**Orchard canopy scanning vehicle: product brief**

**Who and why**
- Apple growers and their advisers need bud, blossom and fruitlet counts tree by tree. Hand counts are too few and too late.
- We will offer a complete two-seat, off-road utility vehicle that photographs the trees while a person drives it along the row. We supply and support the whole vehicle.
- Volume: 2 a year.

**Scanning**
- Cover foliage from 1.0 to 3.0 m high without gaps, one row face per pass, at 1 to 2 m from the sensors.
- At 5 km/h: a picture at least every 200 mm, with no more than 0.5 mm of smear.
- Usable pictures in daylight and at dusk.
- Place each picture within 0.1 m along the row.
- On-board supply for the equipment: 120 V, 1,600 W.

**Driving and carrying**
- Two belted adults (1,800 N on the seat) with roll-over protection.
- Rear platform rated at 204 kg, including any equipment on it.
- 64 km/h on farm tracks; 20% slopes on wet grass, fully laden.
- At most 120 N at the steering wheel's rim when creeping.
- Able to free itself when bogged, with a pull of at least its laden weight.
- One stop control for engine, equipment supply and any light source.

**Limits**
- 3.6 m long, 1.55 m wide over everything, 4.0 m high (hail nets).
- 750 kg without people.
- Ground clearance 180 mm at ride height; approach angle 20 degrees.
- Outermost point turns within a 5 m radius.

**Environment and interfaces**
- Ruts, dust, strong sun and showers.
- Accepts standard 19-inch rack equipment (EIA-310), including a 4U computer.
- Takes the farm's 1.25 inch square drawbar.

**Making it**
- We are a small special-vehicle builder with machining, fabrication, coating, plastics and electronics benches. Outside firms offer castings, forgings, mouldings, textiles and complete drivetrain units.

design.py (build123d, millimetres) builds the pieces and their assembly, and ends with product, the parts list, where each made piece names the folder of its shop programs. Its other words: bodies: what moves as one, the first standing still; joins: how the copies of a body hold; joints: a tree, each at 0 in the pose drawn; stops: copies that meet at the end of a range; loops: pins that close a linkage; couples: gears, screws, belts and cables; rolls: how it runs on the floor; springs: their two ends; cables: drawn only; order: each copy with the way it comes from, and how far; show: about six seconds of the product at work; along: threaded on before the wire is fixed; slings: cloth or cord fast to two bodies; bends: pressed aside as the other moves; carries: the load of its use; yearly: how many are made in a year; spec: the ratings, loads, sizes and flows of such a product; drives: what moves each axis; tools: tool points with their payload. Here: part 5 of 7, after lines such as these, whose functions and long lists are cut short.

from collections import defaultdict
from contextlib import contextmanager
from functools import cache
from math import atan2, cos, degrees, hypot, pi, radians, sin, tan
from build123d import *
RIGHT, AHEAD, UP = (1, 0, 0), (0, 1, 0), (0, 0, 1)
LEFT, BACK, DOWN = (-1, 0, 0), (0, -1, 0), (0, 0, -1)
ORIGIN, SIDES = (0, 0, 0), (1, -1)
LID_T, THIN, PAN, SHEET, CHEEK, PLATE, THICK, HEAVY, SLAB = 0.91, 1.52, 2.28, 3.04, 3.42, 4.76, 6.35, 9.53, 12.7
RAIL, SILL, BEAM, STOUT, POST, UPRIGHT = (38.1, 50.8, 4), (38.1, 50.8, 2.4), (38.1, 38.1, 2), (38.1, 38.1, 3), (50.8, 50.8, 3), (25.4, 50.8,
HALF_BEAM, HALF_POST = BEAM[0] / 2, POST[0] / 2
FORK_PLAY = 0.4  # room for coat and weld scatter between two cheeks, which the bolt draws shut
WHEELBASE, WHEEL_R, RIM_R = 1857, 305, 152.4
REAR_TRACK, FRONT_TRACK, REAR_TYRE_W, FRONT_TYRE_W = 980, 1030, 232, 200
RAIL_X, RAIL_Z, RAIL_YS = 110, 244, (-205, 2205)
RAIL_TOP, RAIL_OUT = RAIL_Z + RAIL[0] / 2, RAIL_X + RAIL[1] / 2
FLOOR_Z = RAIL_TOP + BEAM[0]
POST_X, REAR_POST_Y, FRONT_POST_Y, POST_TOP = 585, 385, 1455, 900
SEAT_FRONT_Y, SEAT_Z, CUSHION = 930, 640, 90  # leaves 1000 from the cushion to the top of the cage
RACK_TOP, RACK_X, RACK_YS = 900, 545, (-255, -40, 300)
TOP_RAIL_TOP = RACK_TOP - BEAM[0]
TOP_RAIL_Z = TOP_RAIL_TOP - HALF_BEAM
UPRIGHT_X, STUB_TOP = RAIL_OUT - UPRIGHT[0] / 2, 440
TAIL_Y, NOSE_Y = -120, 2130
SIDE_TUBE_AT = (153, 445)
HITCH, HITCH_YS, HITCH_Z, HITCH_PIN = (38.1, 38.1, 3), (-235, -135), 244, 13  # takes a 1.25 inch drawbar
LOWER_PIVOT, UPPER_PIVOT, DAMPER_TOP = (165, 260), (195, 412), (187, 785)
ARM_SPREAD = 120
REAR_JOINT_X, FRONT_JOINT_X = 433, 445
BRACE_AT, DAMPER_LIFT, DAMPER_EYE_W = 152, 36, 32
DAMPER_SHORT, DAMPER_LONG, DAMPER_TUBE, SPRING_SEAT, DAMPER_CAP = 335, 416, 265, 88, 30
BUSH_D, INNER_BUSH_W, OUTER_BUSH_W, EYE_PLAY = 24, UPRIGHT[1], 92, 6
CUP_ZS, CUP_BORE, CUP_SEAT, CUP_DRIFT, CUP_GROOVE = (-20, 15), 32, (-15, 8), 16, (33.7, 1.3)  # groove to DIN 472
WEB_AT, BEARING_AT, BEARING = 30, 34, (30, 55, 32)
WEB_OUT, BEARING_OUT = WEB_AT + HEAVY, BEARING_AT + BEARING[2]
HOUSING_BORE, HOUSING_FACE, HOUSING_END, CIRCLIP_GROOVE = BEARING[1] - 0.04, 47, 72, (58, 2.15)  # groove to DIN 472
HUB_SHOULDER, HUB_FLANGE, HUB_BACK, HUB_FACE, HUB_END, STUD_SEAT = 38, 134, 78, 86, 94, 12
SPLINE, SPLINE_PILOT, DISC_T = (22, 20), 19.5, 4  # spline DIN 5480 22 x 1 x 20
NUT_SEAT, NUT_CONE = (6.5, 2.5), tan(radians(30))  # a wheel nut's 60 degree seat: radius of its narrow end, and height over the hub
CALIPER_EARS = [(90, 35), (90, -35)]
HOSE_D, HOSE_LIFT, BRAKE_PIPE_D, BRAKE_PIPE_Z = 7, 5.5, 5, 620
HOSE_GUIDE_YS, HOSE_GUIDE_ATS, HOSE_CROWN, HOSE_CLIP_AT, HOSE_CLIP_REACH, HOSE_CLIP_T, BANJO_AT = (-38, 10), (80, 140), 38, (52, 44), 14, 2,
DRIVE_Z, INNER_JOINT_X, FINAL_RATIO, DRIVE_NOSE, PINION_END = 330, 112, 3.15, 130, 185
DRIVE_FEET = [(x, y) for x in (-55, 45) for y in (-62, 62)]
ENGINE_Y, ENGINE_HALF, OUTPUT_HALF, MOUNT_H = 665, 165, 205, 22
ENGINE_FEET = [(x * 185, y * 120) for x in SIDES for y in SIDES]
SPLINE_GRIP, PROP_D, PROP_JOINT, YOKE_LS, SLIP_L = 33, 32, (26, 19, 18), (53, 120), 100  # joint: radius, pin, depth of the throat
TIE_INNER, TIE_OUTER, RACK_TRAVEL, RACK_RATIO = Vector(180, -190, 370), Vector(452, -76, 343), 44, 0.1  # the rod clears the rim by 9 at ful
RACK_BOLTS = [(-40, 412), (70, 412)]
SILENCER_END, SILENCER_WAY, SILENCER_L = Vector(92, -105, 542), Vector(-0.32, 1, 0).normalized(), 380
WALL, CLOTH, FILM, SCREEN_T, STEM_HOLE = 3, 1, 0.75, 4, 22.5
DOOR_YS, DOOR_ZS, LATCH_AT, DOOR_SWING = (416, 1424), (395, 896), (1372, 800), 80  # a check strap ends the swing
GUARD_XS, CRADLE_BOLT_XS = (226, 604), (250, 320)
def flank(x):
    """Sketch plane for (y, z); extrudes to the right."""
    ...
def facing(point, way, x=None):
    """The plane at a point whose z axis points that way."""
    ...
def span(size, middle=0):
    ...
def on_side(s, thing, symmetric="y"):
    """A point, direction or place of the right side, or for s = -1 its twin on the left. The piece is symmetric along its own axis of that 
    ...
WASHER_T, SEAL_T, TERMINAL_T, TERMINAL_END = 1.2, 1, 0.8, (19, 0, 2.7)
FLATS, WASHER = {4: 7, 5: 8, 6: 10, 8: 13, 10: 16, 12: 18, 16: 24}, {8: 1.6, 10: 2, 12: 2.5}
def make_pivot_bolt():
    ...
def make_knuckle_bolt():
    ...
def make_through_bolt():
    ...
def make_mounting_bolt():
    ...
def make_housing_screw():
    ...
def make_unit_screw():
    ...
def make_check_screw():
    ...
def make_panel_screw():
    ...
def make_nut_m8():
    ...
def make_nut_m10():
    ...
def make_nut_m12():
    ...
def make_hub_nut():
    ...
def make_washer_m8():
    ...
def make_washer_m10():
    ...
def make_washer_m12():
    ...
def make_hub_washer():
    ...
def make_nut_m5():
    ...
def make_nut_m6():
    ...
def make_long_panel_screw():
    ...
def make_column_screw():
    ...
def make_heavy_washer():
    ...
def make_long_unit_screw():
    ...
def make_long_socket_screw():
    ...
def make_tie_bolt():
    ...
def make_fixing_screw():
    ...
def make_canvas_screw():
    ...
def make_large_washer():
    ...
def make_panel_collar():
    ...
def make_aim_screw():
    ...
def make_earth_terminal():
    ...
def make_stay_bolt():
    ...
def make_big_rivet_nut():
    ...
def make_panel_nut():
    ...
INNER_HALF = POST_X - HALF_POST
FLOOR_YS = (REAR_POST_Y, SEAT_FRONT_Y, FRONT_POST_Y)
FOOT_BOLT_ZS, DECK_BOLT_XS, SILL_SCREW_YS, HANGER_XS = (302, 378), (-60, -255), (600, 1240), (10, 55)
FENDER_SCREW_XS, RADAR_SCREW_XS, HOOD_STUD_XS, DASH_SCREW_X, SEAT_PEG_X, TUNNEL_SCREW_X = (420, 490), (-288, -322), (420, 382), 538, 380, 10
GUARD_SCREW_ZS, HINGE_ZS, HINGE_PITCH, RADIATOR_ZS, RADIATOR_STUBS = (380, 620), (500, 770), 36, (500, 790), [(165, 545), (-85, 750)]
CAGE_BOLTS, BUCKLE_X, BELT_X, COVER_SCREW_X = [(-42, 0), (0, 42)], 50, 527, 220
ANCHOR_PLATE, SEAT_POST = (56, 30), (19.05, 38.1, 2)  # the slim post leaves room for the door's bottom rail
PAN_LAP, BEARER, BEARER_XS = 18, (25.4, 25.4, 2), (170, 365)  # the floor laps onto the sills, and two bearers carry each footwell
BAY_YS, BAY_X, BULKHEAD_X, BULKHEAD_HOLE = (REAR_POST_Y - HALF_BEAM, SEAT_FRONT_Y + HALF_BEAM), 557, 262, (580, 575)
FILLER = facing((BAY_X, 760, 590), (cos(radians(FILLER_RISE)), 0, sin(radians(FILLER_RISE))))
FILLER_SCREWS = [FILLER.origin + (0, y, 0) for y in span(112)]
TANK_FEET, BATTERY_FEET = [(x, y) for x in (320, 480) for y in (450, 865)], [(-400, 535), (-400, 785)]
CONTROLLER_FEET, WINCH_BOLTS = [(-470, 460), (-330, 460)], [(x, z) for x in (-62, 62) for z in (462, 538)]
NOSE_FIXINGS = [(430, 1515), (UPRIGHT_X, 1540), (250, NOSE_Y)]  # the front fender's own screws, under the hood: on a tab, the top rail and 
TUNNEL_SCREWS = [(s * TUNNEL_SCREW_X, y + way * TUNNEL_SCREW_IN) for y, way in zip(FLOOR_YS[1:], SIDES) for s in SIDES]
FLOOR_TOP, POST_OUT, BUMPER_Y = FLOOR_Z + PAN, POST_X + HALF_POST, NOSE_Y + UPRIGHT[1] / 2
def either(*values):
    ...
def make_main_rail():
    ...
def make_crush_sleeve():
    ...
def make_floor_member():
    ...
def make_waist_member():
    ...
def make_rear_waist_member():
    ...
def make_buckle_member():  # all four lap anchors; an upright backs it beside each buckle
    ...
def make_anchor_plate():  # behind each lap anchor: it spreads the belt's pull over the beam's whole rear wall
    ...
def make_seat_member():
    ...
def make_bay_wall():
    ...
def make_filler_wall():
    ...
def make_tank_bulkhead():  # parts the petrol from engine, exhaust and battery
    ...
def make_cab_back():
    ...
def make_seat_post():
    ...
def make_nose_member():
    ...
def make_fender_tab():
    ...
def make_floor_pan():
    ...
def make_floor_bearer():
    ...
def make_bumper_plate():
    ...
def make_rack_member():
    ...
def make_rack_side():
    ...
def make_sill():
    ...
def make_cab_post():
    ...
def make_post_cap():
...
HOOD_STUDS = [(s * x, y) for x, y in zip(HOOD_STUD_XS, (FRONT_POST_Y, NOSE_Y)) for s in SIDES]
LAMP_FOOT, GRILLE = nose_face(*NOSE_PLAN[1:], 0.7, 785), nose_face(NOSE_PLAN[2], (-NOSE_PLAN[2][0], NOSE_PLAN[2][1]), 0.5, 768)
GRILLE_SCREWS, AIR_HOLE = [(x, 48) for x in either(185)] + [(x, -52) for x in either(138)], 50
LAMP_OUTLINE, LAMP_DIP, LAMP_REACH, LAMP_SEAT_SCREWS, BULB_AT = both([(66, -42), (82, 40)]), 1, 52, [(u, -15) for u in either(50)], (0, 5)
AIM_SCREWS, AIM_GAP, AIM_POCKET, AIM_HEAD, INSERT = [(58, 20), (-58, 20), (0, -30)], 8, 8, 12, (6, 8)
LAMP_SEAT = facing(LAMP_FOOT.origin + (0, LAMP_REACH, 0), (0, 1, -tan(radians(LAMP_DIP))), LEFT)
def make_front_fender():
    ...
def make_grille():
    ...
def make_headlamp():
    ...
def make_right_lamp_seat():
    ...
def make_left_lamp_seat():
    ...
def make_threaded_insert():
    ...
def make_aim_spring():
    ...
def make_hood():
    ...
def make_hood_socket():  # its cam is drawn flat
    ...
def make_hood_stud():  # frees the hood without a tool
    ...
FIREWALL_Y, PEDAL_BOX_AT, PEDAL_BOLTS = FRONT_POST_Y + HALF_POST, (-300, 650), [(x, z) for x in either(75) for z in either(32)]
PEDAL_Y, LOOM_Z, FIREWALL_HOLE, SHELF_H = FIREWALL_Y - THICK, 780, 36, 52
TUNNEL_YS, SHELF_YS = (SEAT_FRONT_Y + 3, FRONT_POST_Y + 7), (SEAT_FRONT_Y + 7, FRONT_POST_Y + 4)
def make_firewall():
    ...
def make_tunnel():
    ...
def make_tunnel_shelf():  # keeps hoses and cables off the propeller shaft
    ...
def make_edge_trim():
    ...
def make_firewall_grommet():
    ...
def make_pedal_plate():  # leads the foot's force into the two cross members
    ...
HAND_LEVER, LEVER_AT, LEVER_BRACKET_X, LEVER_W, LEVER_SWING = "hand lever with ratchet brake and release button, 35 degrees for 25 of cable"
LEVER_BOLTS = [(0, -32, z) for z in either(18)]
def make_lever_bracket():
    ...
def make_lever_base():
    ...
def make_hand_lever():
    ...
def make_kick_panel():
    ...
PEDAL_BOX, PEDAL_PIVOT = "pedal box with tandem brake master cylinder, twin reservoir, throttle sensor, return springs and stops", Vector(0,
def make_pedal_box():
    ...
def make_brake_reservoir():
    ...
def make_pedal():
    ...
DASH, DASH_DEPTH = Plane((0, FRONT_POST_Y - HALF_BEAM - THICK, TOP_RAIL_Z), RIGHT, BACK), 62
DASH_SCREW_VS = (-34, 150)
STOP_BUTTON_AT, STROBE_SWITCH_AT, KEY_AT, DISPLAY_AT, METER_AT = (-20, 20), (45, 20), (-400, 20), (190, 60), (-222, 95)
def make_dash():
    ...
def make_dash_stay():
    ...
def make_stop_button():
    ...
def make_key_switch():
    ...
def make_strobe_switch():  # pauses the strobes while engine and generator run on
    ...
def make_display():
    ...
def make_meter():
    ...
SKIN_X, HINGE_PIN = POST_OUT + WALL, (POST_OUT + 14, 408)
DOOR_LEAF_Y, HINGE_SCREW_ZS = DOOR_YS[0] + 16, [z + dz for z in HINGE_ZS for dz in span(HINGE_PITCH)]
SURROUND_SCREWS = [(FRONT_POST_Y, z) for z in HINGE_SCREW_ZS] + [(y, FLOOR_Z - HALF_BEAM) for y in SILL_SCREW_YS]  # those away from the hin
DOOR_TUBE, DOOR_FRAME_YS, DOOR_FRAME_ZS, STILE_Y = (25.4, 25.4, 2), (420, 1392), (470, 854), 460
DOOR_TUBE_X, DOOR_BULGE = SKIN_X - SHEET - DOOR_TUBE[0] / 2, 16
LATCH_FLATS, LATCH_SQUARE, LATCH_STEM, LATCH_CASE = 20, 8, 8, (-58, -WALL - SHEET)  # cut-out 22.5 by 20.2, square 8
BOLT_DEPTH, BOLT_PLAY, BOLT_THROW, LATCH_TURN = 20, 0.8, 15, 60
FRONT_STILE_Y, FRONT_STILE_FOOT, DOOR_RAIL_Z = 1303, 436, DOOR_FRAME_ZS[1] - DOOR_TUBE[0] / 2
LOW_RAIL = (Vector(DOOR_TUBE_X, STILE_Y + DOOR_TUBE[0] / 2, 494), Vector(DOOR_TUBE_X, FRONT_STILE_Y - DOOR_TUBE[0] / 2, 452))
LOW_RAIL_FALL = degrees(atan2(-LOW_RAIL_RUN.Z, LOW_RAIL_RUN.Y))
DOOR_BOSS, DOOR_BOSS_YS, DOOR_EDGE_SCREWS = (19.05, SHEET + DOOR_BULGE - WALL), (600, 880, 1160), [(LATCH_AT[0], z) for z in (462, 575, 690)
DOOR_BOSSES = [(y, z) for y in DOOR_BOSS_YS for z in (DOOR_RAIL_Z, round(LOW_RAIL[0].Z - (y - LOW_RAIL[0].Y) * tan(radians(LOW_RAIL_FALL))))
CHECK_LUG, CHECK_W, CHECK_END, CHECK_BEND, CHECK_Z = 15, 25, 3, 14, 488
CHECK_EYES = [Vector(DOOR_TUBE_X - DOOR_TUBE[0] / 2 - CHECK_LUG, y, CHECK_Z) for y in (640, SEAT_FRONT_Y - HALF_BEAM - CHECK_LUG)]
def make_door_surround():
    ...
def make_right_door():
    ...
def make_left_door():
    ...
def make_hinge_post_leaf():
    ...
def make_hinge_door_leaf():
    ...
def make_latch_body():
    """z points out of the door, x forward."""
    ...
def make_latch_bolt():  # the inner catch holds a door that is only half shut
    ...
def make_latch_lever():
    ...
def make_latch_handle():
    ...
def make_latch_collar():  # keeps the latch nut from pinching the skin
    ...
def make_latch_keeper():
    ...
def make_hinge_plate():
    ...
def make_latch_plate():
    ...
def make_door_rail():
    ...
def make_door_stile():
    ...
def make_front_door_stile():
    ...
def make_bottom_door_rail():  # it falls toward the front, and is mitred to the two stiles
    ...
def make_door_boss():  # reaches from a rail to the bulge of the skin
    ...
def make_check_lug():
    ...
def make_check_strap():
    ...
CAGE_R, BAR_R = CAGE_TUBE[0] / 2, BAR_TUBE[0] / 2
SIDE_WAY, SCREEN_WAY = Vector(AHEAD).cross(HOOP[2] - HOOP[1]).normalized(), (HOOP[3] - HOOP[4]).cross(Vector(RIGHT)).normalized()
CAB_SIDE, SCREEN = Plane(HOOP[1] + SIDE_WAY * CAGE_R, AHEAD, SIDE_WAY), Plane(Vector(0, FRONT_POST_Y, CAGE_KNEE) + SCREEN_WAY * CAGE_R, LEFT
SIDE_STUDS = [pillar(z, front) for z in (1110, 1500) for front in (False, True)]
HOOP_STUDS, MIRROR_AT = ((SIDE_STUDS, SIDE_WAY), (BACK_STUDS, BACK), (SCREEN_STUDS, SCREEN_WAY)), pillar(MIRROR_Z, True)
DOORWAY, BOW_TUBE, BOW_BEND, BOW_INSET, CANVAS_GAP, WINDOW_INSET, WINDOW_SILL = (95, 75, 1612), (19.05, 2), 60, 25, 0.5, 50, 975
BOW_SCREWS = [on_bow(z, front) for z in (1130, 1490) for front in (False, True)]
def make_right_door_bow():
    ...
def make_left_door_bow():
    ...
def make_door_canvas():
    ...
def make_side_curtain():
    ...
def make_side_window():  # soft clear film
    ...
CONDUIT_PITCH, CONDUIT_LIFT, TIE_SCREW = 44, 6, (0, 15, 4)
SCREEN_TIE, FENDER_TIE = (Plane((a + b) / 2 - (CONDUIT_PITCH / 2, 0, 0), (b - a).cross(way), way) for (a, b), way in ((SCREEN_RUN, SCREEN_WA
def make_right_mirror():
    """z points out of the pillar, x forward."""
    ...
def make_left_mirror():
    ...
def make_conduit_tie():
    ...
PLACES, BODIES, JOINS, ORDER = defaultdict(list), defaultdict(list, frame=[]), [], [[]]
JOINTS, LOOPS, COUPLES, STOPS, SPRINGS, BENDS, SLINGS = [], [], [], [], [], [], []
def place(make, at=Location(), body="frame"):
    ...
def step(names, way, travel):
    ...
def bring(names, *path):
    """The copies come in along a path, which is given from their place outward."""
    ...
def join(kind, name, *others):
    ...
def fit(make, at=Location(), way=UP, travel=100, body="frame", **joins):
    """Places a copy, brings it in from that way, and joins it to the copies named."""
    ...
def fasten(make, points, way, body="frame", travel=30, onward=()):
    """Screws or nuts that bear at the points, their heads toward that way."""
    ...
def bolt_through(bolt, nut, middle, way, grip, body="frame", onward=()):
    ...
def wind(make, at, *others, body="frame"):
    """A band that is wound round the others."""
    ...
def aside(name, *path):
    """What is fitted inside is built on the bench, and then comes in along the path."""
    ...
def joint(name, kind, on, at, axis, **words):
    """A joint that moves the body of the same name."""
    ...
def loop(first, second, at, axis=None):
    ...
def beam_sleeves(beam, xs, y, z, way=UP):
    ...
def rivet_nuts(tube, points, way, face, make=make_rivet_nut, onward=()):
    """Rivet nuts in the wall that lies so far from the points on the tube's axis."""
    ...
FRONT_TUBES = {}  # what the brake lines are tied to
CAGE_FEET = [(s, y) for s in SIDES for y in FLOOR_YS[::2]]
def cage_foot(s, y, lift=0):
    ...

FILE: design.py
def weld_frame():
    rails = {s: fit(make_main_rail, Pos(s * RAIL_X, 0, RAIL_Z)) for s in SIDES}
    members = [fit(make_floor_member, Pos(0, y, FLOOR_Z - HALF_BEAM) * Rot(0, 0, 180 * (y == FRONT_POST_Y)), weld=rails.values()) for y in FLOOR_YS]
    for y in (0, WHEELBASE):
        fit(make_drive_plate, Pos(0, y, RAIL_TOP) * Rot(0, 0, 180 if y else 0), weld=rails.values())
    for s in SIDES:
        fit(make_engine_bearer, Pos(0, ENGINE_Y + s * ENGINE_FEET[0][1], RAIL_TOP), weld=rails.values())
    plate = fit(make_hitch_plate, Pos(0, 0, RAIL_TOP), weld=rails.values())
    receiver = fit(make_hitch_receiver, Pos(0, 0, HITCH_Z), DOWN, weld=[plate])
    posts, sills, uprights, cheeks = {}, {}, {}, {}
    for s in SIDES:
        fit(make_hitch_spacer, on_side(s, Pos(0, RAIL_YS[0] + 28, RAIL_Z)), DOWN, weld=[receiver, rails[s]])
        for y, member in zip(FLOOR_YS[::2], members[::2]):
            posts[s, y] = fit(make_cab_post, on_side(s, Pos(POST_X, y, 0)), weld=[member])
        fit(make_latch_keeper, Pos(s * (SKIN_X + WALL - BOLT_DEPTH + BOLT_PLAY + PLATE / 2), 0, 0), BACK, weld=[posts[s, FRONT_POST_Y]])
        sills[s] = fit(make_sill, on_side(s, Pos(POST_X, 0, FLOOR_Z - HALF_BEAM), "z"), (s, 0, 0), weld=[members[1], posts[s, REAR_POST_Y], posts[s, FRONT_POST_Y]])
        posts[s, SEAT_FRONT_Y] = fit(make_seat_post, Pos(s * (INNER_HALF + SEAT_POST[0] / 2), SEAT_FRONT_Y, 0), weld=[sills[s]])
        uprights[s, NOSE_Y] = fit(make_nose_upright, Pos(s * UPRIGHT_X, NOSE_Y, RAIL_TOP), weld=[rails[s]])
        for z in FOOT_BOLT_ZS:
            fit(make_crush_sleeve, facing((s * UPRIGHT_X, NOSE_Y, z), AHEAD), AHEAD, weld=[uprights[s, NOSE_Y]])
        for axle in (0, WHEELBASE):
            for y in (axle - ARM_SPREAD, axle + ARM_SPREAD):
                uprights[s, y] = fit(make_upright if y > 0 else make_tail_upright, Pos(s * UPRIGHT_X, y, RAIL_TOP), weld=[rails[s]])
                for face in SIDES:
                    cheeks[s, y, face] = fit(make_pivot_cheek, on_side(s, Pos(0, y + face * (UPRIGHT[1] + CHEEK) / 2, 0)), (s, 0, 0), weld=[uprights[s, y]])
            outward = AHEAD if axle else BACK
            side = fit(make_side_tube, facing(on_side(s, spot(SIDE_TUBE_AT, axle)), outward), outward, 400, weld=[cheeks[s, axle + f * ARM_SPREAD, f] for f in SIDES])
        FRONT_TUBES["side", s], FRONT_TUBES["upright", s] = side, uprights[s, WHEELBASE - ARM_SPREAD]
    fit(make_rack_plate, Pos(0, WHEELBASE + RACK_PLATE_Y, 0), BACK, weld=[cheeks[s, WHEELBASE - ARM_SPREAD, -1] for s in SIDES])
    for points, member in zip((TUNNEL_SCREWS[:2], TUNNEL_SCREWS[2:]), members[1:]):
        rivet_nuts(member, [(*p, FLOOR_Z) for p in points], UP, 0)
    bearers = [fit(make_floor_bearer, Pos(x, 0, FLOOR_Z - BEARER[0] / 2), weld=members[1:]) for x in either(*BEARER_XS)]
    pan = fit(make_floor_pan, Pos(0, 0, FLOOR_Z), UP, 700, weld=[*members, *sills.values(), *bearers])
    fit(make_battery_frame, Pos(BATTERY_AT + (0, 0, FLOOR_TOP)), weld=[pan])
    for s in SIDES:
        fit(make_check_lug, Pos(on_side(s, CHECK_EYES[1])), BACK, weld=[posts[s, SEAT_FRONT_Y]])
    walls = [fit(make, Pos(x, 0, 0), UP, 700, weld=[pan]) for make, x in ((make_bay_wall, THIN / 2 - BAY_X), (make_tank_bulkhead, BULKHEAD_X + THIN / 2), (make_filler_wall, BAY_X - THIN / 2))]
    seat = [fit(make, Pos(0, y, SEAT_Z - HALF_BEAM), UP, 400, weld=[*walls, *(posts[s, y] for s in SIDES)]) for make, y in zip((make_buckle_member, make_seat_member), FLOOR_YS)]
    beam_sleeves(seat[0], either(BUCKLE_X, BELT_X), REAR_POST_Y, SEAT_Z - HALF_BEAM, AHEAD)
    for x in either(BUCKLE_X, BELT_X):
        fit(make_anchor_plate, Pos(x, BAY_YS[0], SEAT_Z - HALF_BEAM), BACK, weld=seat[:1])
    struts = {s: fit(make_upright, Pos(s * UPRIGHT_X, BAY_YS[0] - UPRIGHT[1] / 2, RAIL_TOP), weld=[rails[s], members[0], seat[0]]) for s in SIDES}
    back = fit(make_cab_back, Pos(0, BAY_YS[0] + 4, 0), UP, 300, weld=seat[:1])
    waist = [fit(make, Pos(0, y, TOP_RAIL_Z), weld=[posts[s, y] for s in SIDES]) for make, y in zip((make_rear_waist_member, make_waist_member), FLOOR_YS[::2])]
    join("weld", back, waist[0])
    for s, y in CAGE_FEET:
        fit(make_post_cap, cage_foot(s, y, -SLAB), weld=[posts[s, y]])
    fit(make_pedal_plate, Pos(spot(PEDAL_BOX_AT, PEDAL_Y)), AHEAD, weld=[members[2], waist[1]])
    fit(make_hanger_pin, facing(RUBBER_HANGER + (0, 0, HANGER_PITCH / 2), AHEAD), BACK, weld=[uprights[1, ARM_SPREAD]])
    for s in SIDES:
        fit(make_dash_stay, DASH.location * Pos(s * DASH_SCREW_X, 0), BACK, weld=waist[1:])
        fit(make_lever_bracket, Pos(LEVER_AT + (s * LEVER_BRACKET_X, 0, 0)), AHEAD, weld=seat[1:])
    beam_sleeves(waist[1], STAY_BOLT_XS, FRONT_POST_Y, TOP_RAIL_Z, BACK)
    rear_rails = [fit(make_rear_top_rail, Pos(s * UPRIGHT_X, 0, TOP_RAIL_Z), weld=[waist[0], struts[s], uprights[s, ARM_SPREAD]]) for s in SIDES]
    front_rails = [fit(make_front_top_rail, Pos(s * UPRIGHT_X, 0, TOP_RAIL_Z), weld=[waist[1], *(uprights[s, WHEELBASE + f * ARM_SPREAD] for f in SIDES)]) for s in SIDES]
    nose = fit(make_nose_member, Pos(0, NOSE_Y, TOP_RAIL_Z), weld=[*front_rails, *(uprights[s, NOSE_Y] for s in SIDES)])
    fit(make_bumper_plate, Pos(0, BUMPER_Y, 0), AHEAD, weld=[uprights[s, NOSE_Y] for s in SIDES])
    for axle, top_rails in ((0, rear_rails), (WHEELBASE, front_rails)):
        for s, rail in zip(SIDES, top_rails):
            for face in SIDES:
                fit(make_damper_cheek, on_side(s, Pos(0, axle + face * (DAMPER_EYE_W + PLATE + FORK_PLAY) / 2, 0)), (s, 0, 0), weld=[rail])
    rack = [fit(make_rack_member, Pos(0, y, RACK_TOP - HALF_BEAM), weld=rear_rails) for y in RACK_YS[1:]]
    sides = [fit(make_rack_side, Pos(s * RACK_X, 0, RACK_TOP - HALF_BEAM), weld=rack) for s in SIDES]
    last = fit(make_rack_member, Pos(0, RACK_YS[0], RACK_TOP - HALF_BEAM), weld=sides)
    for beam, y in zip((last, rack[1]), RACK_YS[::2]):
        beam_sleeves(beam, CRADLE_BOLT_XS + DECK_BOLT_XS, y, RACK_TOP - HALF_BEAM)
    rivet_nuts(rack[0], [(x, RACK_YS[1], TOP_RAIL_TOP) for x in RADAR_SCREW_XS], DOWN, 0, make_big_rivet_nut)
    rivet_nuts(seat[1], [(x, SEAT_FRONT_Y, SEAT_Z - HALF_BEAM) for x in either(DASH_SCREW_X, TUNNEL_SCREW_X)], AHEAD, HALF_BEAM)
    for beam, y in zip(seat, FLOOR_YS):
        rivet_nuts(beam, [(x, y, SEAT_Z) for x in either(COVER_SCREW_X)], UP, 0, onward=[(0, 100, 0), (0, 0, 400)])
    for beam, y, x in zip((waist[1], nose), (FRONT_POST_Y, NOSE_Y), HOOD_STUD_XS):
        rivet_nuts(beam, [(s * x, y, TOP_RAIL_Z) for s in SIDES], UP, HALF_BEAM, make_hood_socket)
    for s, rail in zip(SIDES, front_rails):
        tab, *nuts = (Vector(s * x, y, TOP_RAIL_TOP) for x, y in NOSE_FIXINGS)
        fit(make_fender_tab, Pos(tab), weld=waist[1:])
        for tube, point in zip((rail, nose), nuts):
            rivet_nuts(tube, [point], UP, 0)
    for beam, y, more in zip(rack, RACK_YS[1:], (HANGER_XS, HANGER_XS[1:])):
        rivet_nuts(beam, [(x, y, TOP_RAIL_TOP) for x in (*either(*FENDER_SCREW_XS), *more)], DOWN, 0)
    for s in SIDES:
        rivet_nuts(uprights[s, NOSE_Y], [(s * UPRIGHT_X, NOSE_Y, z) for z in RADIATOR_ZS], BACK, UPRIGHT[1] / 2)
        rivet_nuts(sills[s], [(s * POST_X, y, FLOOR_Z - HALF_BEAM) for y in SILL_SCREW_YS], (s, 0, 0), HALF_POST)
        for y, way in ((REAR_POST_Y, BACK), (FRONT_POST_Y, AHEAD)):
            rivet_nuts(posts[s, y], [(s * POST_X, y, z) for z in GUARD_SCREW_ZS], way, HALF_POST)
            rivet_nuts(posts[s, y], [(s * POST_X, y, z + dz) for z in HINGE_ZS for dz in span(HINGE_PITCH)], (s, 0, 0), HALF_POST)


SHAFT = joint("propeller shaft", "hinge", "frame", (0, ENGINE_Y, DRIVE_Z), BACK)


def fit_engine():
    feet, at = [Vector(x, ENGINE_Y + y, RAIL_TOP + HEAVY) for x, y in ENGINE_FEET], Pos(0, ENGINE_Y, DRIVE_Z)
    fasten(make_engine_mount, feet, UP, travel=100)
    bring([place(make_engine, at), place(make_engine_output, at, SHAFT)], (0, -SPLINE_GRIP - 2, 0), (0, 0, 800))
    fasten(make_mounting_bolt, [p + (0, 0, MOUNT_H + 10) for p in feet], UP)


def fit_propeller_shaft(make_tube, ends, make_yoke, yoke_length, *path):
    rear, front = Vector(0, ends[0] + YOKE_LS[0], DRIVE_Z), Vector(0, ends[1] - yoke_length, DRIVE_Z)
    parts = [(make_splined_yoke, facing(rear, AHEAD)), (make_propeller_cross, facing(rear, AHEAD)), (make_tube, facing(rear, BACK, UP)),
             (make_slip_yoke, facing(front, AHEAD, UP)), (make_propeller_cross, facing(front, AHEAD)), (make_yoke, facing(front, BACK))]
    bring([place(make, at, SHAFT) for make, at in parts], *path)


def fit_final_drive(end, y, *path):
    axle, at = joint(f"{end} axle", "hinge", "frame", (0, y, DRIVE_Z), LEFT), Pos(0, y, DRIVE_Z) * Rot(0, 0, 180 if y else 0)
    with aside(f"{end} final drive", *path):
        makes = (make_front_drive_case, make_front_differential, make_front_pinion) if y else (make_final_drive_case, make_crown_wheel_hub, make_drive_pinion)
        unit = [place(make, at, body) for make, body in zip(makes, ("frame", axle, SHAFT))]
        step(unit, UP, 100)
        if not y:
            fit(make_rear_disc, at, AHEAD, body=SHAFT)
            fit(make_rear_caliper, at)
            fasten(make_mounting_bolt, [Vector(p) + (0, 9, DRIVE_Z) for p in REAR_CALIPER_BOLTS], AHEAD)
    for make, depth in ((make_washer_m8, HEAVY), (make_tie_bolt, HEAVY + WASHER[8])):
        fasten(make, spots(at, DRIVE_FEET, DRIVE_FOOT - depth), DOWN, travel=40)
    COUPLES.append({"follows": axle, "drive": SHAFT, "ratio": 1 / FINAL_RATIO, "between": unit[1:], "unit": True})


def meeting(a, b, c, d):
    """The point that lies as far from a and from c as the two points of pair b and of pair d lie apart, on the same side of the line from a to c as b's second point; all lie in one plane across the vehicle."""
    r0, r1, way = (b[1] - b[0]).length, (d[1] - d[0]).length, (c - a).normalized()
    along = (r0 ** 2 - r1 ** 2 + (c - a).length ** 2) / (2 * (c - a).length)
    return min((a + way * along + way.cross(Vector(AHEAD)) * s * (r0 ** 2 - along ** 2) ** 0.5 for s in SIDES), key=lambda p: (p - b[1]).length)


def rise(pivot, before, after):
    return degrees(atan2((after - pivot).Z, (after - pivot).X) - atan2((before - pivot).Z, (before - pivot).X))


def arm_swing(lower, upper, damper_length):
    """The lower arm's angle at which the damper has that length."""
    top = spot(DAMPER_TOP)
    foot = meeting(upper.inner, (upper.inner, DAMPER_FOOT), top, (Vector(), Vector(damper_length, 0)))
    high = upper.inner + (upper.outer - upper.inner).rotate(Axis.Y, -rise(upper.inner, DAMPER_FOOT, foot))
    return round(rise(lower.inner, lower.outer, meeting(lower.inner, (lower.inner, lower.outer), high, (upper.outer, lower.outer))), 2)


class Corner:
    """One wheel with its arms, knuckle, half shaft and damper."""

    def __init__(self, s, front):
        self.s, self.front, self.y, self.legs = s, front, WHEELBASE * front, {}
        self.name, self.out = f"{'front' if front else 'rear'} {'right' if s > 0 else 'left'}", Vector(s, 0, 0)
        self.lower, self.upper = (FRONT_LOWER_ARM, FRONT_UPPER_ARM) if front else (REAR_LOWER_ARM, REAR_UPPER_ARM)
        self.centre = Vector(FRONT_JOINT_X if front else REAR_JOINT_X, 0, WHEEL_R)
        self.hub = self.at(facing(self.centre, RIGHT))
        self.arm, self.top_arm, self.wheel = (f"{self.name} {part}" for part in ("suspension", "upper arm", "wheel"))
        self.knuckle = f"{self.name} {'steering pivot' if front else 'knuckle'}"

    def at(self, thing, symmetric="y"):
        thing = on_side(self.s, thing, symmetric)
        return thing + (0, self.y, 0) if isinstance(thing, Vector) else Plane(thing.origin + (0, self.y, 0), thing.x_dir, thing.z_dir)

    def on_hub(self, points, height):
        return [self.hub.from_local_coords((*p, height)) for p in points]

    def press_bush(self, bush, sleeve, eye, at, body, carrier):
        pair = [place(bush, at, body), place(sleeve, at, carrier)]
        step(pair, AHEAD if at.origin.Y > self.y else BACK, 110)
        join("press", pair[0], eye)

    def weld_arm(self, arm, body, make_legs, make_brace):
        way = on_side(self.s, arm.way)
        stud_way = 1 if arm is self.lower else -1
        tip = self.at(facing(arm.end, arm.end_axis * stud_way))
        end = fit(make_ball_joint_cup if arm.cup else make_outer_eye, tip, body=body)
        legs = self.legs[arm] = [fit(make_leg, self.at(at), -self.at(at).z_dir, body=body, weld=[end]) for make_leg, at in zip(make_legs, (arm.leg, arm.hind_leg))]
        roots = [self.at(facing(at.origin, AHEAD)) for at in (arm.leg, arm.hind_leg)]
        eyes = [fit(make_inner_eye, at, -way, body=body, weld=[leg]) for at, leg in zip(roots, legs)]
        if make_brace:
            brace = fit(make_brace, self.at(arm.brace), -way, 250, body, weld=legs)
        if arm is self.upper:
            for face in SIDES:
                at = Plane(arm.brace.origin + (0, face * (DAMPER_EYE_W + PLATE + FORK_PLAY) / 2, 0), DAMPER_WAY.cross(Vector(BACK)), BACK)
                fit(make_damper_lug, self.at(at, "z"), on_side(self.s, DAMPER_WAY), body=body, weld=[brace])
        for eye, at in zip(eyes, roots):
            self.press_bush(make_inner_bush, make_inner_sleeve, eye, at, body, "frame")
        if arm.cup:
            pair = [place(make_ball_joint_housing, tip, body), place(make_ball_joint_stud, facing(tip.origin, (0, 0, stud_way)), self.knuckle)]
            step(pair, tip.z_dir, 90)
            join("press", pair[0], end)
            fit(make_ball_joint_circlip, tip.offset(CUP_SEAT[1]), tip.z_dir, body=body, snap=[end])
        else:
            self.press_bush(make_outer_bush, make_outer_sleeve, end, tip, body, self.knuckle)

    def build_knuckle(self):
        hub, out, knuckle = self.hub, self.out, self.knuckle
        web = fit(make_front_knuckle_web if self.front else make_rear_knuckle_web, hub, body=knuckle)
        for face, arm, make_lug in zip(SIDES, (self.upper, self.lower), (make_steering_arm if self.s > 0 else make_opposite_steering_arm, make_lower_lug)):
            if self.front:
                fit(make_lug, self.at(Pos(self.centre + (0, arm.end.Y, face * (LUG_AT + SLAB / 2)))), -out, body=knuckle, weld=[web])
            else:
                fit(make_rear_knuckle_cheek, self.at(facing(self.centre + (0, face * (OUTER_BUSH_W + THICK) / 2, 0), BACK), "z"), (0, face, 0), body=knuckle, weld=[web])
        housing = fit(make_bearing_housing, hub, out, body=knuckle)
        fasten(make_housing_screw, self.on_hub(HOUSING_SCREWS, HOUSING_FACE), out, knuckle, 50)
        rings = [place(make, hub.offset(BEARING_AT + BEARING[2] / 2), body) for make, body in ((make_bearing_outer_ring, knuckle), (make_bearing_inner_ring, self.wheel))]
        step(rings, out, 60)
        join("press", rings[0], housing)
        fit(make_circlip, hub.offset(BEARING_OUT), out, body=knuckle, snap=[housing])
        with aside(f"{self.name} hub", out * 100):
            flange = fit(make_hub, hub, body=self.wheel, press=[rings[1]])
            studs = [place(make_wheel_stud, facing(p, out), self.wheel) for p in self.on_hub(STUDS, HUB_BACK)]
            step(studs, -out, 80)
            join("press", flange, *studs)
        if self.front:
            fit(make_front_disc, hub, out, body=self.wheel)
            fit(make_front_caliper, hub, AHEAD, body=knuckle)
            fasten(make_mounting_bolt, self.on_hub(CALIPER_EARS, WEB_AT), -out, knuckle)
            clip = self.at(facing(self.centre + (WEB_AT, *HOSE_CLIP_AT), LEFT))
            fit(make_hose_clip, clip, -out, body=knuckle)
            fasten(make_panel_screw, [clip.offset(HOSE_CLIP_T).origin], -out, knuckle)

    def mount(self):
        out, name, inner = self.out, self.name, Vector(INNER_JOINT_X, 0, DRIVE_Z)
        axle, axis = f"{name.split()[0]} axle", (0, -self.s, 0)
        swing = [arm_swing(self.lower, self.upper, length) for length in (DAMPER_LONG, DAMPER_SHORT)]
        joint(self.arm, "hinge", "frame", self.at(self.lower.inner), axis, range=swing)
        joint(self.top_arm, "hinge", "frame", self.at(self.upper.inner), axis)
        if self.front:
            joint(self.knuckle, "ball", self.arm, self.at(self.lower.end), on_side(self.s, self.upper.end - self.lower.end).normalized())
        else:
            joint(self.knuckle, "hinge", self.arm, self.at(self.lower.outer), axis)
        loop(self.knuckle, self.top_arm, self.at(self.upper.outer), None if self.front else axis)
        joint(self.wheel, "hinge", self.knuckle, self.hub.offset(BEARING_AT + BEARING[2] / 2).origin, LEFT)
        plunge = joint(f"{name} CV plunge", "slide", axle, self.at(inner), out)
        shaft = joint(f"{name} half shaft", "ball", plunge, self.at(inner), on_side(self.s, self.centre - inner).normalized())
        loop(shaft, self.wheel, self.hub.origin)
        lower_legs = (make_front_lower_leg, make_long_lower_leg) if self.s > 0 else (make_opposite_lower_leg, make_opposite_long_leg)
        legs = [lower_legs, (make_front_upper_leg, make_opposite_upper_leg)[::self.s]] if self.front else [2 * [make_rear_lower_leg], 2 * [make_rear_upper_leg]]
        braces = (None, make_front_upper_brace) if self.front else (make_rear_lower_brace, make_rear_upper_brace)
        with aside(f"{name} corner", out * 700):
            self.build_knuckle()
            for arm, body, make_legs, make_brace, up in zip((self.lower, self.upper), (self.arm, self.top_arm), legs, braces, (-1, 1)):
                with aside(body, (0, 0, up * 100)):
                    self.weld_arm(arm, body, make_legs, make_brace)
                if self.front:
                    for make, depth in ((make_washer_m12, 0), (make_nut_m12, WASHER[12])):
                        fasten(make, [self.at(Vector(arm.end.X, arm.end.Y, WHEEL_R + up * (LUG_AT - depth)))], (0, 0, -up), self.knuckle, 25)
                else:
                    bolt_through(make_knuckle_bolt, make_nut_m10, self.at(arm.outer), AHEAD, OUTER_BUSH_W + 2 * THICK, self.knuckle)
            cup = self.at(facing(inner, RIGHT))
            unit = [place(make_inner_cv_cup, cup, axle), place(make_cv_cage, cup, plunge), place(make_cv_cage, self.hub, self.wheel), place(make_outer_cv_bell, self.hub, self.wheel),
                    place(make_front_half_shaft if self.front else make_rear_half_shaft, self.at(facing(inner, self.centre - inner)), shaft)]
            step(unit, -out, 450)
            fit(make_hub_washer, self.hub.offset(HUB_END), out, body=self.wheel)
            fit(make_hub_nut, self.hub.offset(HUB_END + 3), out, body=self.wheel)
        join("snap", unit[0], BODIES[axle][0])
        COUPLES.append({"follows": self.wheel, "drive": axle, "ratio": 1, "between": [unit[3], unit[0]]})  # no gears: the balls of the two CV joints carry the torque
        for arm in (self.lower, self.upper):
            for face in SIDES:
                way = face if self.front else 1
                onward = [(0, 0, 150), out * 600] if way != face and arm is self.upper else []
                bolt_through(make_pivot_bolt, make_nut_m10, self.at(arm.inner + (0, face * ARM_SPREAD, 0)), (0, way, 0), UPRIGHT[1] + 2 * CHEEK, onward=onward)
        self.mount_damper(axis, swing)

    def mount_damper(self, axis, swing):
        foot, top = (self.at(Plane(point, DAMPER_WAY.cross(Vector(BACK)), DAMPER_WAY * s)) for point, s in ((DAMPER_FOOT, 1), (spot(DAMPER_TOP), -1)))
        rod = joint(f"{self.name} damper rod", "hinge", "frame", top.origin, axis)
        body = joint(f"{self.name} damper", "slide", rod, foot.offset(DAMPER_TUBE).origin, foot.z_dir)
        loop(body, self.top_arm, foot.origin, axis)
        with aside(body, self.out * 20 + (0, 0, 10), self.out * 600):
            pair = [place(make_damper_body, foot, body), place(make_damper_rod, top, rod)]
            step(pair, UP, 100)
            spring = fit(make_coil_spring if self.front else make_rear_coil_spring, foot.offset(SPRING_SEAT), foot.z_dir, 350, body)
            bring([place(make_spring_retainer, top.offset(DAMPER_CAP), rod)], top.z_dir * 5, top.x_dir * -100)
        for eye, carrier in ((top, "frame"), (foot, self.top_arm)):
            bolt_through(make_through_bolt, make_nut_m10, eye.origin, BACK, DAMPER_EYE_W + 2 * PLATE + FORK_PLAY, carrier)
        SPRINGS.append({"copy": spring, "from": [body, tuple(foot.offset(SPRING_SEAT).origin)], "to": [rod, tuple(top.offset(DAMPER_CAP + THICK).origin)]})
        STOPS.extend({"joint": self.arm, "at": angle, "between": pair} for angle in swing)

    def tie_brake_line(self):
        for y in HOSE_GUIDE_YS:
            wind(make_frame_hose_guide, self.at(facing(spot(SIDE_TUBE_AT, y), BACK), "z"), FRONT_TUBES["side", self.s])
        for distance in HOSE_GUIDE_ATS:
            wind(make_arm_hose_guide, self.at(self.upper.leg.offset(distance), "z"), self.legs[self.upper][0], body=self.top_arm)
        wind(make_brake_pipe_tie, Pos(self.s * UPRIGHT_X, self.y - ARM_SPREAD, BRAKE_PIPE_Z), FRONT_TUBES["upright", self.s])

    def mount_wheel(self):
        track, makes = (FRONT_TRACK, (make_front_rim, make_front_tyre)) if self.front else (REAR_TRACK, (make_rear_rim, make_rear_tyre))
        rim_copy, self.tyre = [place(make, self.hub.offset(track / 2 - self.centre.X), self.wheel) for make in makes]
        step([rim_copy, self.tyre], self.out, 350)
        fasten(make_wheel_nut, self.on_hub(STUDS, HUB_FACE + NUT_SEAT[1] + DISC_T * self.front), self.out, self.wheel, 120)


CORNERS = [Corner(s, front) for front in (False, True) for s in SIDES]


def fit_steering_gear():
    wheel = joint("steering", "hinge", "frame", STAY_END, COLUMN_WAY, range=[-RACK_TRAVEL / RACK_RATIO, RACK_TRAVEL / RACK_RATIO])
    pinion, rack = joint("steering pinion", "hinge", "frame", PINION.origin, COLUMN_WAY), joint("steering rack", "slide", "frame", RACK_AT, RIGHT)
    unit = [place(make_rack_housing, Pos(RACK_AT)), place(make_rack_bar, Pos(RACK_AT), rack), place(make_steering_pinion, PINION, pinion)]
    COUPLES.append({"follows": rack, "drive": pinion, "ratio": RACK_RATIO, "between": unit[1:], "unit": True})
    STOPS.extend({"joint": wheel, "at": s * RACK_TRAVEL / RACK_RATIO, "between": unit[:2]} for s in SIDES)
    for corner in CORNERS[2:]:
        rod = joint(f"{corner.name} tie rod", "ball", rack, corner.at(TIE_INNER), corner.at(TIE_ROD).z_dir)
        loop(rod, corner.knuckle, corner.at(TIE_OUTER))
        link, gaiter = place(make_tie_rod, corner.at(TIE_ROD), rod), place(make_rack_gaiter, corner.at(GAITER))
        unit += [link, gaiter, place(make_tie_rod_stud, Pos(corner.at(TIE_OUTER)), corner.knuckle)]
        BENDS.append([gaiter, link])
    bring(unit, (0, 0, -30), (0, -130, 0), (520, 0, 0), (0, 30, 0), (700, 0, 0))
    fasten(make_mounting_bolt, [(x, WHEELBASE + RACK_PLATE_Y - 10, z) for x, z in RACK_BOLTS], BACK)
    for corner in CORNERS[2:]:
        for make, lift in ((make_washer_m10, 0), (make_nut_m10, WASHER[10])):
            fasten(make, [corner.at(TIE_OUTER + (0, 0, TIE_NECK + SLAB + lift))], UP, corner.knuckle)


def pinch(at, yoke, shaft, body):
    fasten(make_column_screw, spots(at, [Vector(PINCH_AT) + (PINCH_W / 2, 0, 0)]), RIGHT, body)
    join("clamp", yoke, shaft)

def fit_steering_column():
    way, upper = SLIP_SHAFT.normalized(), facing(COLUMN.origin, -COLUMN_WAY)
    pin = way.cross(Vector(RIGHT)).normalized()
    cross = joint("upper steering cross", "hinge", "steering", upper.origin, RIGHT)
    tube = joint("steering slip tube", "hinge", cross, upper.origin, pin)
    shaft = joint("steering slip shaft", "slide", tube, LOWER_JOINT.origin + way * sum(SLIP_ENDS) / 2, way)
    lower_cross = joint("lower steering cross", "hinge", shaft, LOWER_JOINT.origin, pin)
    for x in either(STEERING_JOINT[0] - 5):
        loop(lower_cross, "steering pinion", LOWER_JOINT.origin + (x, 0, 0), RIGHT)
    yokes = [place(make_pinch_yoke, LOWER_JOINT, "steering pinion"), place(make_pinch_yoke, upper, "steering")]
    bring([yokes[0], place(make_steering_cross, facing(LOWER_JOINT.origin, pin.cross(Vector(LEFT))), lower_cross), place(make_steering_slip_shaft, facing(LOWER_JOINT.origin, -way, pin), shaft)],
          COLUMN_WAY * (COLUMN_GRIP + 1), (60, 0, 0), (0, 40, 0), (0, 0, 600))
    bring([yokes[1], place(make_steering_cross, facing(upper.origin, pin.cross(Vector(LEFT))), cross), place(make_steering_slip_tube, facing(upper.origin, way, pin), tube)], way * 600)
    with aside("steering column", COLUMN_WAY * 400):
        jacket = fit(make_column_jacket, COLUMN)
        fit(make_column_foot, COLUMN_STAY, AHEAD, weld=[fit(make_column_stay, COLUMN_STAY, AHEAD, weld=[jacket])])
        for z, out in zip(JACKET_ZS, (-COLUMN_WAY, COLUMN_WAY)):
            fit(make_column_bush, facing(COLUMN.offset(z).origin, out), out, press=[jacket])
        column = fit(make_steering_column, COLUMN, COLUMN_WAY, 400, "steering")
        for make, z in ((make_steering_wheel, 0), (make_heavy_washer, COLUMN_GRIP + 1), (make_mounting_bolt, COLUMN_GRIP + 5)):
            fit(make, COLUMN.offset(COLUMN_END + z), COLUMN_WAY, body="steering")
    for x in STAY_BOLT_XS:
        bolt_through(make_stay_bolt, make_nut_m10, (x, FRONT_POST_Y + (THICK - HEAVY) / 2, TOP_RAIL_Z), BACK, HEAVY + BEAM[0] + THICK)
    pinch(LOWER_JOINT, yokes[0], "Steering pinion-1", "steering pinion")
    pinch(upper, yokes[1], column, "steering")


def spots(at, points, z=None):
    """Points of a piece in the vehicle's coordinates; z replaces their own height."""
    at = at.location if isinstance(at, Plane) else at
    return [(at * Pos(Vector(p) if z is None else Vector(*tuple(p)[:2], z))).position for p in points]


def heading(at, way=UP):
    return spots(at, [way])[0] - spots(at, [ORIGIN])[0]


def screw_and_nut(points, way, grip, screw=make_long_panel_screw, nut=make_nut_m5, body="frame", travel=30):
    fasten(screw, points, way, body, travel)
    fasten(nut, [Vector(p) - Vector(way) * grip for p in points], -Vector(way), body, 18)


def screw_and_washer(points, way, screw=make_panel_screw, body="frame", washer=make_large_washer, travel=30):
    for make, lift in ((washer, 0), (screw, WASHER_T)):
        fasten(make, [Vector(p) + Vector(way) * lift for p in points], way, body, travel)


def fit_in_panel(make, at, travel=80):
    """A unit with an M22 stem and its nut."""
    fit(make, at, at.z_dir, travel)
    fasten(make_panel_nut, [at.offset(-WALL).origin], -at.z_dir, travel=45)


def fit_on_studs(make, at):
    fit(make, at, at.z_dir)
    fasten(make_nut_m5, spots(at, TWO_STUDS, -WALL), -at.z_dir)


def fit_conduit_tie(at, wall, *onward):
    fit(make_conduit_tie, at, at.z_dir)
    fasten(make_long_panel_screw, spots(at, [TIE_SCREW]), at.z_dir)
    fasten(make_nut_m5, spots(at, [TIE_SCREW], -wall), -at.z_dir, travel=130, onward=onward)


def fit_earth(at):
    fit(make_earth_terminal, at, at.z_dir, 30)
    fasten(make_panel_screw, [at.offset(TERMINAL_T).origin], at.z_dir)


def fit_engine_bay():
    engine = Pos(0, ENGINE_Y, DRIVE_Z)
    fit(make_exhaust_gasket, facing(PIPE_START, AHEAD), BACK)
    with aside("exhaust pipe", (0, -45, 0), (70, 0, -25), (0, -900, 0)):
        pipe = fit(make_exhaust_pipe)
        fit(make_exhaust_flange, engine * Pos(EXHAUST_PORT), AHEAD, weld=[pipe])
        fit(make_exhaust_bellows, facing(PIPE_END, SILENCER_WAY), -SILENCER_WAY, weld=[pipe])
    fasten(make_unit_screw, spots(engine * Pos(0, -PLATE), EXHAUST_STUDS), BACK, onward=[(-40, 0, 0), (0, 0, 700)])
    fasten(make_silencer_mount, SILENCER_HANGERS, DOWN)
    with aside("silencer", -SILENCER_WAY * 40, (0, -60, 0), (0, 0, -10), (0, -500, 0)):
        fit(make_exhaust_clip, SILENCER.offset(SILENCER_L), SILENCER_WAY, clamp=[fit(make_silencer, SILENCER)])
    fasten(make_panel_screw, [p - (0, 0, SILENCER_MOUNT_H + 4) for p in SILENCER_HANGERS], DOWN)
    hanger = place(make_exhaust_hanger, Pos(RUBBER_HANGER))
    bring([hanger], (0, -26, 0), (14, -90, 0), (48, 0, 0), (0, -400, 0))
    join("press", hanger, "Hanger pin-1", "Silencer-1")
    floor, battery = Pos(0, 0, FLOOR_TOP), Pos(BATTERY_AT)
    fit(make_battery_fuse, floor * battery, UP, 700, clamp=[fit(make_battery, floor * battery, UP, 700)])
    for make, at, feet, foot in ((make_fuel_tank, floor, TANK_FEET, 6), (make_battery_strap, floor * battery, BATTERY_FEET, THIN), (make_engine_controller, floor, CONTROLLER_FEET, 6)):
        fit(make, at, UP, 700)
        screw_and_nut(spots(floor, feet, foot), UP, foot + PAN, make_unit_screw, make_nut_m6)
    hose = fit(make_filler_hose, FILLER, FILLER.z_dir, 250, clamp=["Fuel tank-1"])
    filler = [place(make, FILLER) for make in (make_filler_neck, make_filler_cap)]
    step(filler, FILLER.z_dir, 150)
    join("clamp", hose, filler[0])
    screw_and_nut([p + (WALL, 0, 0) for p in FILLER_SCREWS], RIGHT, WALL + THIN)
    fasten(make_firewall_grommet, [(BULKHEAD_X, *BULKHEAD_HOLE)], RIGHT)
    behind = NOSE_Y - UPRIGHT[1] / 2
    with aside("radiator", (800, 0, 0)):
        for make in (make_radiator, make_expansion_bottle):
            fit(make, Pos(0, behind, 0), BACK)
        fasten(make_panel_screw, [p + (0, behind - BOTTLE_EAR, 0) for p in BOTTLE_SCREWS], BACK, travel=100)
    for s in SIDES:
        fasten(make_panel_screw, [(s * UPRIGHT_X, behind - 4, z) for z in RADIATOR_ZS], BACK, onward=[(s * 600, 0, 0)])
    fit(make_winch, Pos(0, WINCH_Y, 0), AHEAD)
    fasten(make_mounting_bolt, [(x, BUMPER_Y, z) for x, z in WINCH_BOLTS], BACK)


def fit_firewall():
    fit(make_firewall, Pos(0, FIREWALL_Y, 0), RIGHT, 1300)
    fasten(make_panel_screw, [(x, FIREWALL_Y + THIN, z) for x in either(POST_X) for z in GUARD_SCREW_ZS], AHEAD)
    fasten(make_firewall_grommet, [(0, FIREWALL_Y, LOOM_Z)], AHEAD)


def fit_tunnel():
    with aside("tunnel", (0, 0, 60), (0, 17, 0), (350, 0, 0), (0, 0, 290), (0, -100, 0), (900, 0, 0)):
        shelf = fit(make_tunnel_shelf, Pos(0, 0, FLOOR_TOP), DOWN, weld=[fit(make_tunnel, Pos(0, 0, FLOOR_TOP))])
        for y, turn, way in zip(SHELF_YS, (180, 0), (BACK, AHEAD)):
            fit(make_edge_trim, Pos(0, y, FLOOR_TOP + SHELF_H + THIN / 2) * Rot(0, 0, turn), way, clamp=[shelf])
    fasten(make_panel_screw, [(*p, FLOOR_TOP + THIN) for p in TUNNEL_SCREWS], UP, travel=200, onward=[(0, 20, 0), (350, 0, 0)])


def fit_controls():
    at = Pos(spot(PEDAL_BOX_AT, PEDAL_Y))
    unit = [place(make_pedal_box, at)]
    for name, x in (("brake pedal", -50), ("throttle pedal", 50)):
        pivot = at * Pos(PEDAL_PIVOT + (x, 0, 0))
        unit.append(place(make_pedal, pivot, name))
        joint(name, "hinge", "frame", pivot.position, RIGHT, range=[0, 17], holds_by=[unit[0], unit[-1]])  # the unit's return spring holds it against its stop
    bring(unit, (0, -260, 0), (0, 0, 700))
    screw_and_nut(spots(at, [(x, -4, z) for x, z in PEDAL_BOLTS]), BACK, 4 + THICK + THIN, make_long_unit_screw, make_nut_m6, travel=150)
    fit(make_brake_reservoir, at, UP, 300, press=unit[:1])
    face = SEAT_FRONT_Y + HALF_BEAM
    bring([place(make_kick_panel, Pos(0, face, 0))], (0, 110, 0), (0, 0, 700))
    fasten(make_panel_screw, [(x, face + THIN, SEAT_Z - HALF_BEAM) for x in either(DASH_SCREW_X, TUNNEL_SCREW_X)], AHEAD)
    for s, name in zip(SIDES, ("drive selector", "parking brake")):
        at = Pos(LEVER_AT + (s * (LEVER_BRACKET_X - (THICK + LEVER_W) / 2), 0, 0))
        unit = [place(make_lever_base, at), place(make_hand_lever, at, name)]
        step(unit, UP, 400)
        for point in spots(at * Pos(s * THICK / 2, 0), LEVER_BOLTS):
            bolt_through(make_long_socket_screw, make_nut_m8, point, (s, 0, 0), THICK + LEVER_W)
        joint(name, "hinge", "frame", at.position, RIGHT, range=[0, LEVER_SWING], holds_by=unit)
    fit_steering_column()
    with aside("dash", (0, -14, 0), (0, 0, 400)):
        fit(make_dash, DASH)
        for mount, make, point in ((fit_in_panel, make_stop_button, STOP_BUTTON_AT), (fit_in_panel, make_strobe_switch, STROBE_SWITCH_AT), (fit_in_panel, make_key_switch, KEY_AT),
                                   (fit_on_studs, make_display, DISPLAY_AT), (fit_on_studs, make_meter, METER_AT)):
            mount(make, Plane(DASH.location * Pos(*point, DASH_DEPTH)))
    screw_and_washer(spots(DASH, [(x, v, WALL) for x in either(DASH_SCREW_X) for v in DASH_SCREW_VS]), BACK, washer=make_panel_collar)


def fit_headlamp(s):
    face, foot = on_side(s, LAMP_SEAT, "x"), on_side(s, LAMP_FOOT, "x")
    with aside(f"lamp seat {s}", foot.z_dir * 80):
        seat = fit(make_right_lamp_seat if s > 0 else make_left_lamp_seat, face)
        for points, way in ((spots(face, AIM_SCREWS), face.z_dir), (spots(foot, LAMP_SEAT_SCREWS), -foot.z_dir)):
            inserts = [place(make_threaded_insert, facing(p, way)) for p in points]
            step(inserts, way, 20)
            join("press", seat, *inserts)
    screw_and_washer(spots(foot, LAMP_SEAT_SCREWS, -WALL), -foot.z_dir)
    fasten(make_aim_spring, spots(face, AIM_SCREWS), face.z_dir)
    fit(make_headlamp, face.offset(AIM_GAP), face.z_dir)
    fasten(make_aim_screw, spots(face, AIM_SCREWS, AIM_GAP + AIM_HEAD), face.z_dir, travel=50)


def fit_hood():
    bring([place(make_hood, Pos(0, 0, NOSE_TOP))], (0, 0, 70), (0, 200, 0), (0, 0, 300))
    for k, point in enumerate(HOOD_STUDS, 1):
        at = (*point, NOSE_TOP + WALL)
        stud = place(make_hood_stud, Pos(at))
        join("snap", stud, f"Hood socket-{k}")
        bring([stud], (0, 0, 130), (0, 300, 0), (0, 0, 300))
        ORDER[-1][-1]["turn"] = {"at": at, "axis": UP, "angle": 90}


def fit_panels():
    for s, make in zip(SIDES, (make_right_fender, make_left_fender)):
        face = REAR_POST_Y - HALF_POST
        bring([place(make_wheel_guard, on_side(s, Pos(0, face - WALL / 2, 0)))], (0, -6, 0), (s * 500, 0, 0))
        fasten(make_panel_screw, [(s * POST_X, face - WALL, z) for z in GUARD_SCREW_ZS], BACK)
        fit(make, way=(s, 0, 0), travel=400)
        screw_and_washer([(s * x, y, TOP_RAIL_TOP - WALL) for x in FENDER_SCREW_XS for y in RACK_YS[1:]], DOWN, washer=make_panel_collar, travel=150)
    with aside("tail panel", TAIL_PLANE.z_dir * 25, (0, -300, 0)):
        fit(make_tail_panel, TAIL_PLANE)
        fit_on_studs(make_tail_lamp, Plane(TAIL_PLANE.location * Pos(0, LAMP_V, LAMP_PAD)))
    screw_and_nut(spots(TAIL_PLANE, [(x, TAIL_SCREW[1], WALL) for x in either(TAIL_SCREW[0])]), TAIL_PLANE.z_dir, 2 * WALL)
    with aside("nose", (0, 0, 2), (0, 60, 0), (0, 0, 400)):
        fit(make_front_fender)
        fit(make_grille, GRILLE, GRILLE.z_dir)
        screw_and_nut(spots(GRILLE, GRILLE_SCREWS, WALL), GRILLE.z_dir, 2 * WALL)
        for s in SIDES:
            fit_headlamp(s)
    screw_and_washer(NOSE_SCREWS, UP, washer=make_panel_collar)
    fit_conduit_tie(FENDER_TIE, WALL, (300, 0, 0))


def fit_side_curtain(s):
    out = on_side(s, SIDE_WAY)
    fit(make_side_curtain, on_side(s, CAB_SIDE.offset(CLOTH / 2), "z"), out, 200)
    fasten(make_panel_screw, [on_side(s, p) + out * (CAGE_R + CLOTH) for p in SIDE_STUDS], out)
    fit(make_right_mirror if s > 0 else make_left_mirror, on_side(s, facing(MIRROR_AT + SIDE_WAY * (CAGE_R + CLOTH), SIDE_WAY), "x"), out)
    fasten(make_nut_m8, [on_side(s, MIRROR_AT) - out * CAGE_R], -out, onward=[(0, -500, 0), out * -150])


def build_door_frame(s, door):
    """The welded frame, with the soft upper door on its bow."""
    out, lean = Vector(s, 0, 0), on_side(s, SIDE_WAY)
    stile = fit(make_door_stile, Pos(s * DOOR_TUBE_X, STILE_Y, 0), body=door)
    low = fit(make_bottom_door_rail, Pos(on_side(s, LOW_RAIL[0])) * Rot(-LOW_RAIL_FALL, 0, 0), AHEAD, body=door, weld=[stile])
    front = fit(make_front_door_stile, Pos(s * DOOR_TUBE_X, FRONT_STILE_Y, 0), AHEAD, body=door, weld=[low])
    rail = fit(make_door_rail, Pos(s * DOOR_TUBE_X, 0, DOOR_RAIL_Z), body=door, weld=[stile, front])
    fit(make_check_lug, Pos(on_side(s, CHECK_EYES[0])) * Rot(0, 0, -90 * s), -out, body=door, weld=[low])
    for y, z in DOOR_BOSSES:
        fit(make_door_boss, facing((s * (SKIN_X - SHEET), y, z), out), out, body=door, weld=[rail if z == DOOR_RAIL_Z else low])
    for make, tubes in ((make_hinge_plate, [stile, rail]), (make_latch_plate, [front, rail])):
        fit(make, Pos(s * (SKIN_X - SHEET / 2), 0, 0), out, body=door, weld=tubes)
    fit(make_right_door_bow if s > 0 else make_left_door_bow, body=door, weld=[rail])
    with aside(f"{door} canvas", lean * 100):
        canvas = fit(make_door_canvas, on_side(s, CAB_SIDE.offset(1.5 * CLOTH + CANVAS_GAP), "z"), body=door)
        fit(make_side_window, on_side(s, CAB_SIDE.offset(2 * CLOTH + CANVAS_GAP + FILM / 2), "z"), lean, body=door, sew=[canvas])
    screw_and_nut([on_side(s, p) + lean * (BOW_TUBE[0] / 2 + CLOTH) for p in BOW_SCREWS], lean, BOW_TUBE[0] + CLOTH, make_canvas_screw, body=door, travel=50)


def fit_door(s):
    side, out = "right" if s > 0 else "left", Vector(s, 0, 0)
    door, latch, bolt = f"{side} door", f"{side} door latch", f"{side} door bolt"
    surround = fit(make_door_surround, Pos(s * (POST_OUT + WALL / 2), 0, 0), out)
    screw_and_washer([(s * SKIN_X, *p) for p in SURROUND_SCREWS], out, washer=make_panel_collar)
    rose = facing((s * (SKIN_X + WALL), *LATCH_AT), out)
    with aside(door, out * 250):
        build_door_frame(s, door)
        leaf = fit(make_right_door if s > 0 else make_left_door, on_side(s, flank(SKIN_X), "x"), out, body=door)
        screw_and_washer([(s * (SKIN_X + x), *p) for x, points in ((DOOR_BULGE, DOOR_BOSSES), (WALL, DOOR_EDGE_SCREWS)) for p in points], out, make_long_panel_screw, door, make_panel_collar)
        fasten(make_nut_m5, [(s * (SKIN_X - SHEET), *p) for p in DOOR_EDGE_SCREWS], -out, door)
        for z in HINGE_ZS:
            at = on_side(s, Pos(*HINGE_PIN, z), "z")
            hinge = [place(make_hinge_post_leaf, at), place(make_hinge_door_leaf, at, door)]
            step(hinge, out, 50)
        screw_and_nut([(s * (SKIN_X + WALL + 4), DOOR_LEAF_Y, z) for z in HINGE_SCREW_ZS], out, SHEET + WALL + 4, make_fixing_screw, body=door)
    fasten(make_long_panel_screw, [(s * (SKIN_X + 4), REAR_POST_Y, z) for z in HINGE_SCREW_ZS], out)
    unit = [place(make_latch_body, rose, door), place(make_latch_lever, rose, latch), place(make_latch_bolt, rose, bolt)]
    bring(unit, out * -40, (0, -40, 0), (0, 0, -60), out * -10, (0, -110, 0), (0, 0, 210), (0, -400, 0), out * -190, (0, 0, 1200))
    fasten(make_latch_collar, [rose.origin], out, door)
    fasten(make_panel_nut, [rose.offset(WASHER_T).origin], out, door)
    fit(make_latch_handle, rose.offset(LATCH_STEM + 8), out, body=latch)
    fasten(make_panel_screw, [rose.offset(LATCH_STEM + 11).origin], out, latch)
    joint(door, "hinge", "frame", (s * HINGE_PIN[0], HINGE_PIN[1], HINGE_ZS[1]), (0, 0, -s), range=[0, DOOR_SWING], after={latch: LATCH_TURN})
    joint(latch, "hinge", door, rose.origin, LEFT, range=[0, LATCH_TURN], holds_by=unit[:2])  # the unit's spring shoots the bolt and returns the lever
    joint(bolt, "slide", door, rose.offset(-BOLT_DEPTH - 15).origin, BACK)
    COUPLES.append({"follows": bolt, "drive": latch, "ratio": BOLT_THROW / LATCH_TURN, "between": unit[:0:-1], "unit": True})
    STOPS.extend({"joint": latch, "at": angle, "between": unit[::2]} for angle in (0, LATCH_TURN))
    STOPS.append({"joint": door, "at": 0, "between": [leaf, surround]})
    strap = place(make_check_strap, Pos(on_side(s, (CHECK_EYES[0] + CHECK_EYES[1]) / 2)))
    ORDER[-1].append({"put": [strap], "in_place": "threaded"})
    for eye, body in zip(CHECK_EYES, (door, "frame")):
        fasten(make_check_screw, [on_side(s, eye + (0, 0, CHECK_END))], UP, body, 20, [out * 25, (0, 1100 - eye.Y, 0), out * -150])
    SLINGS.append([strap, "frame", door])
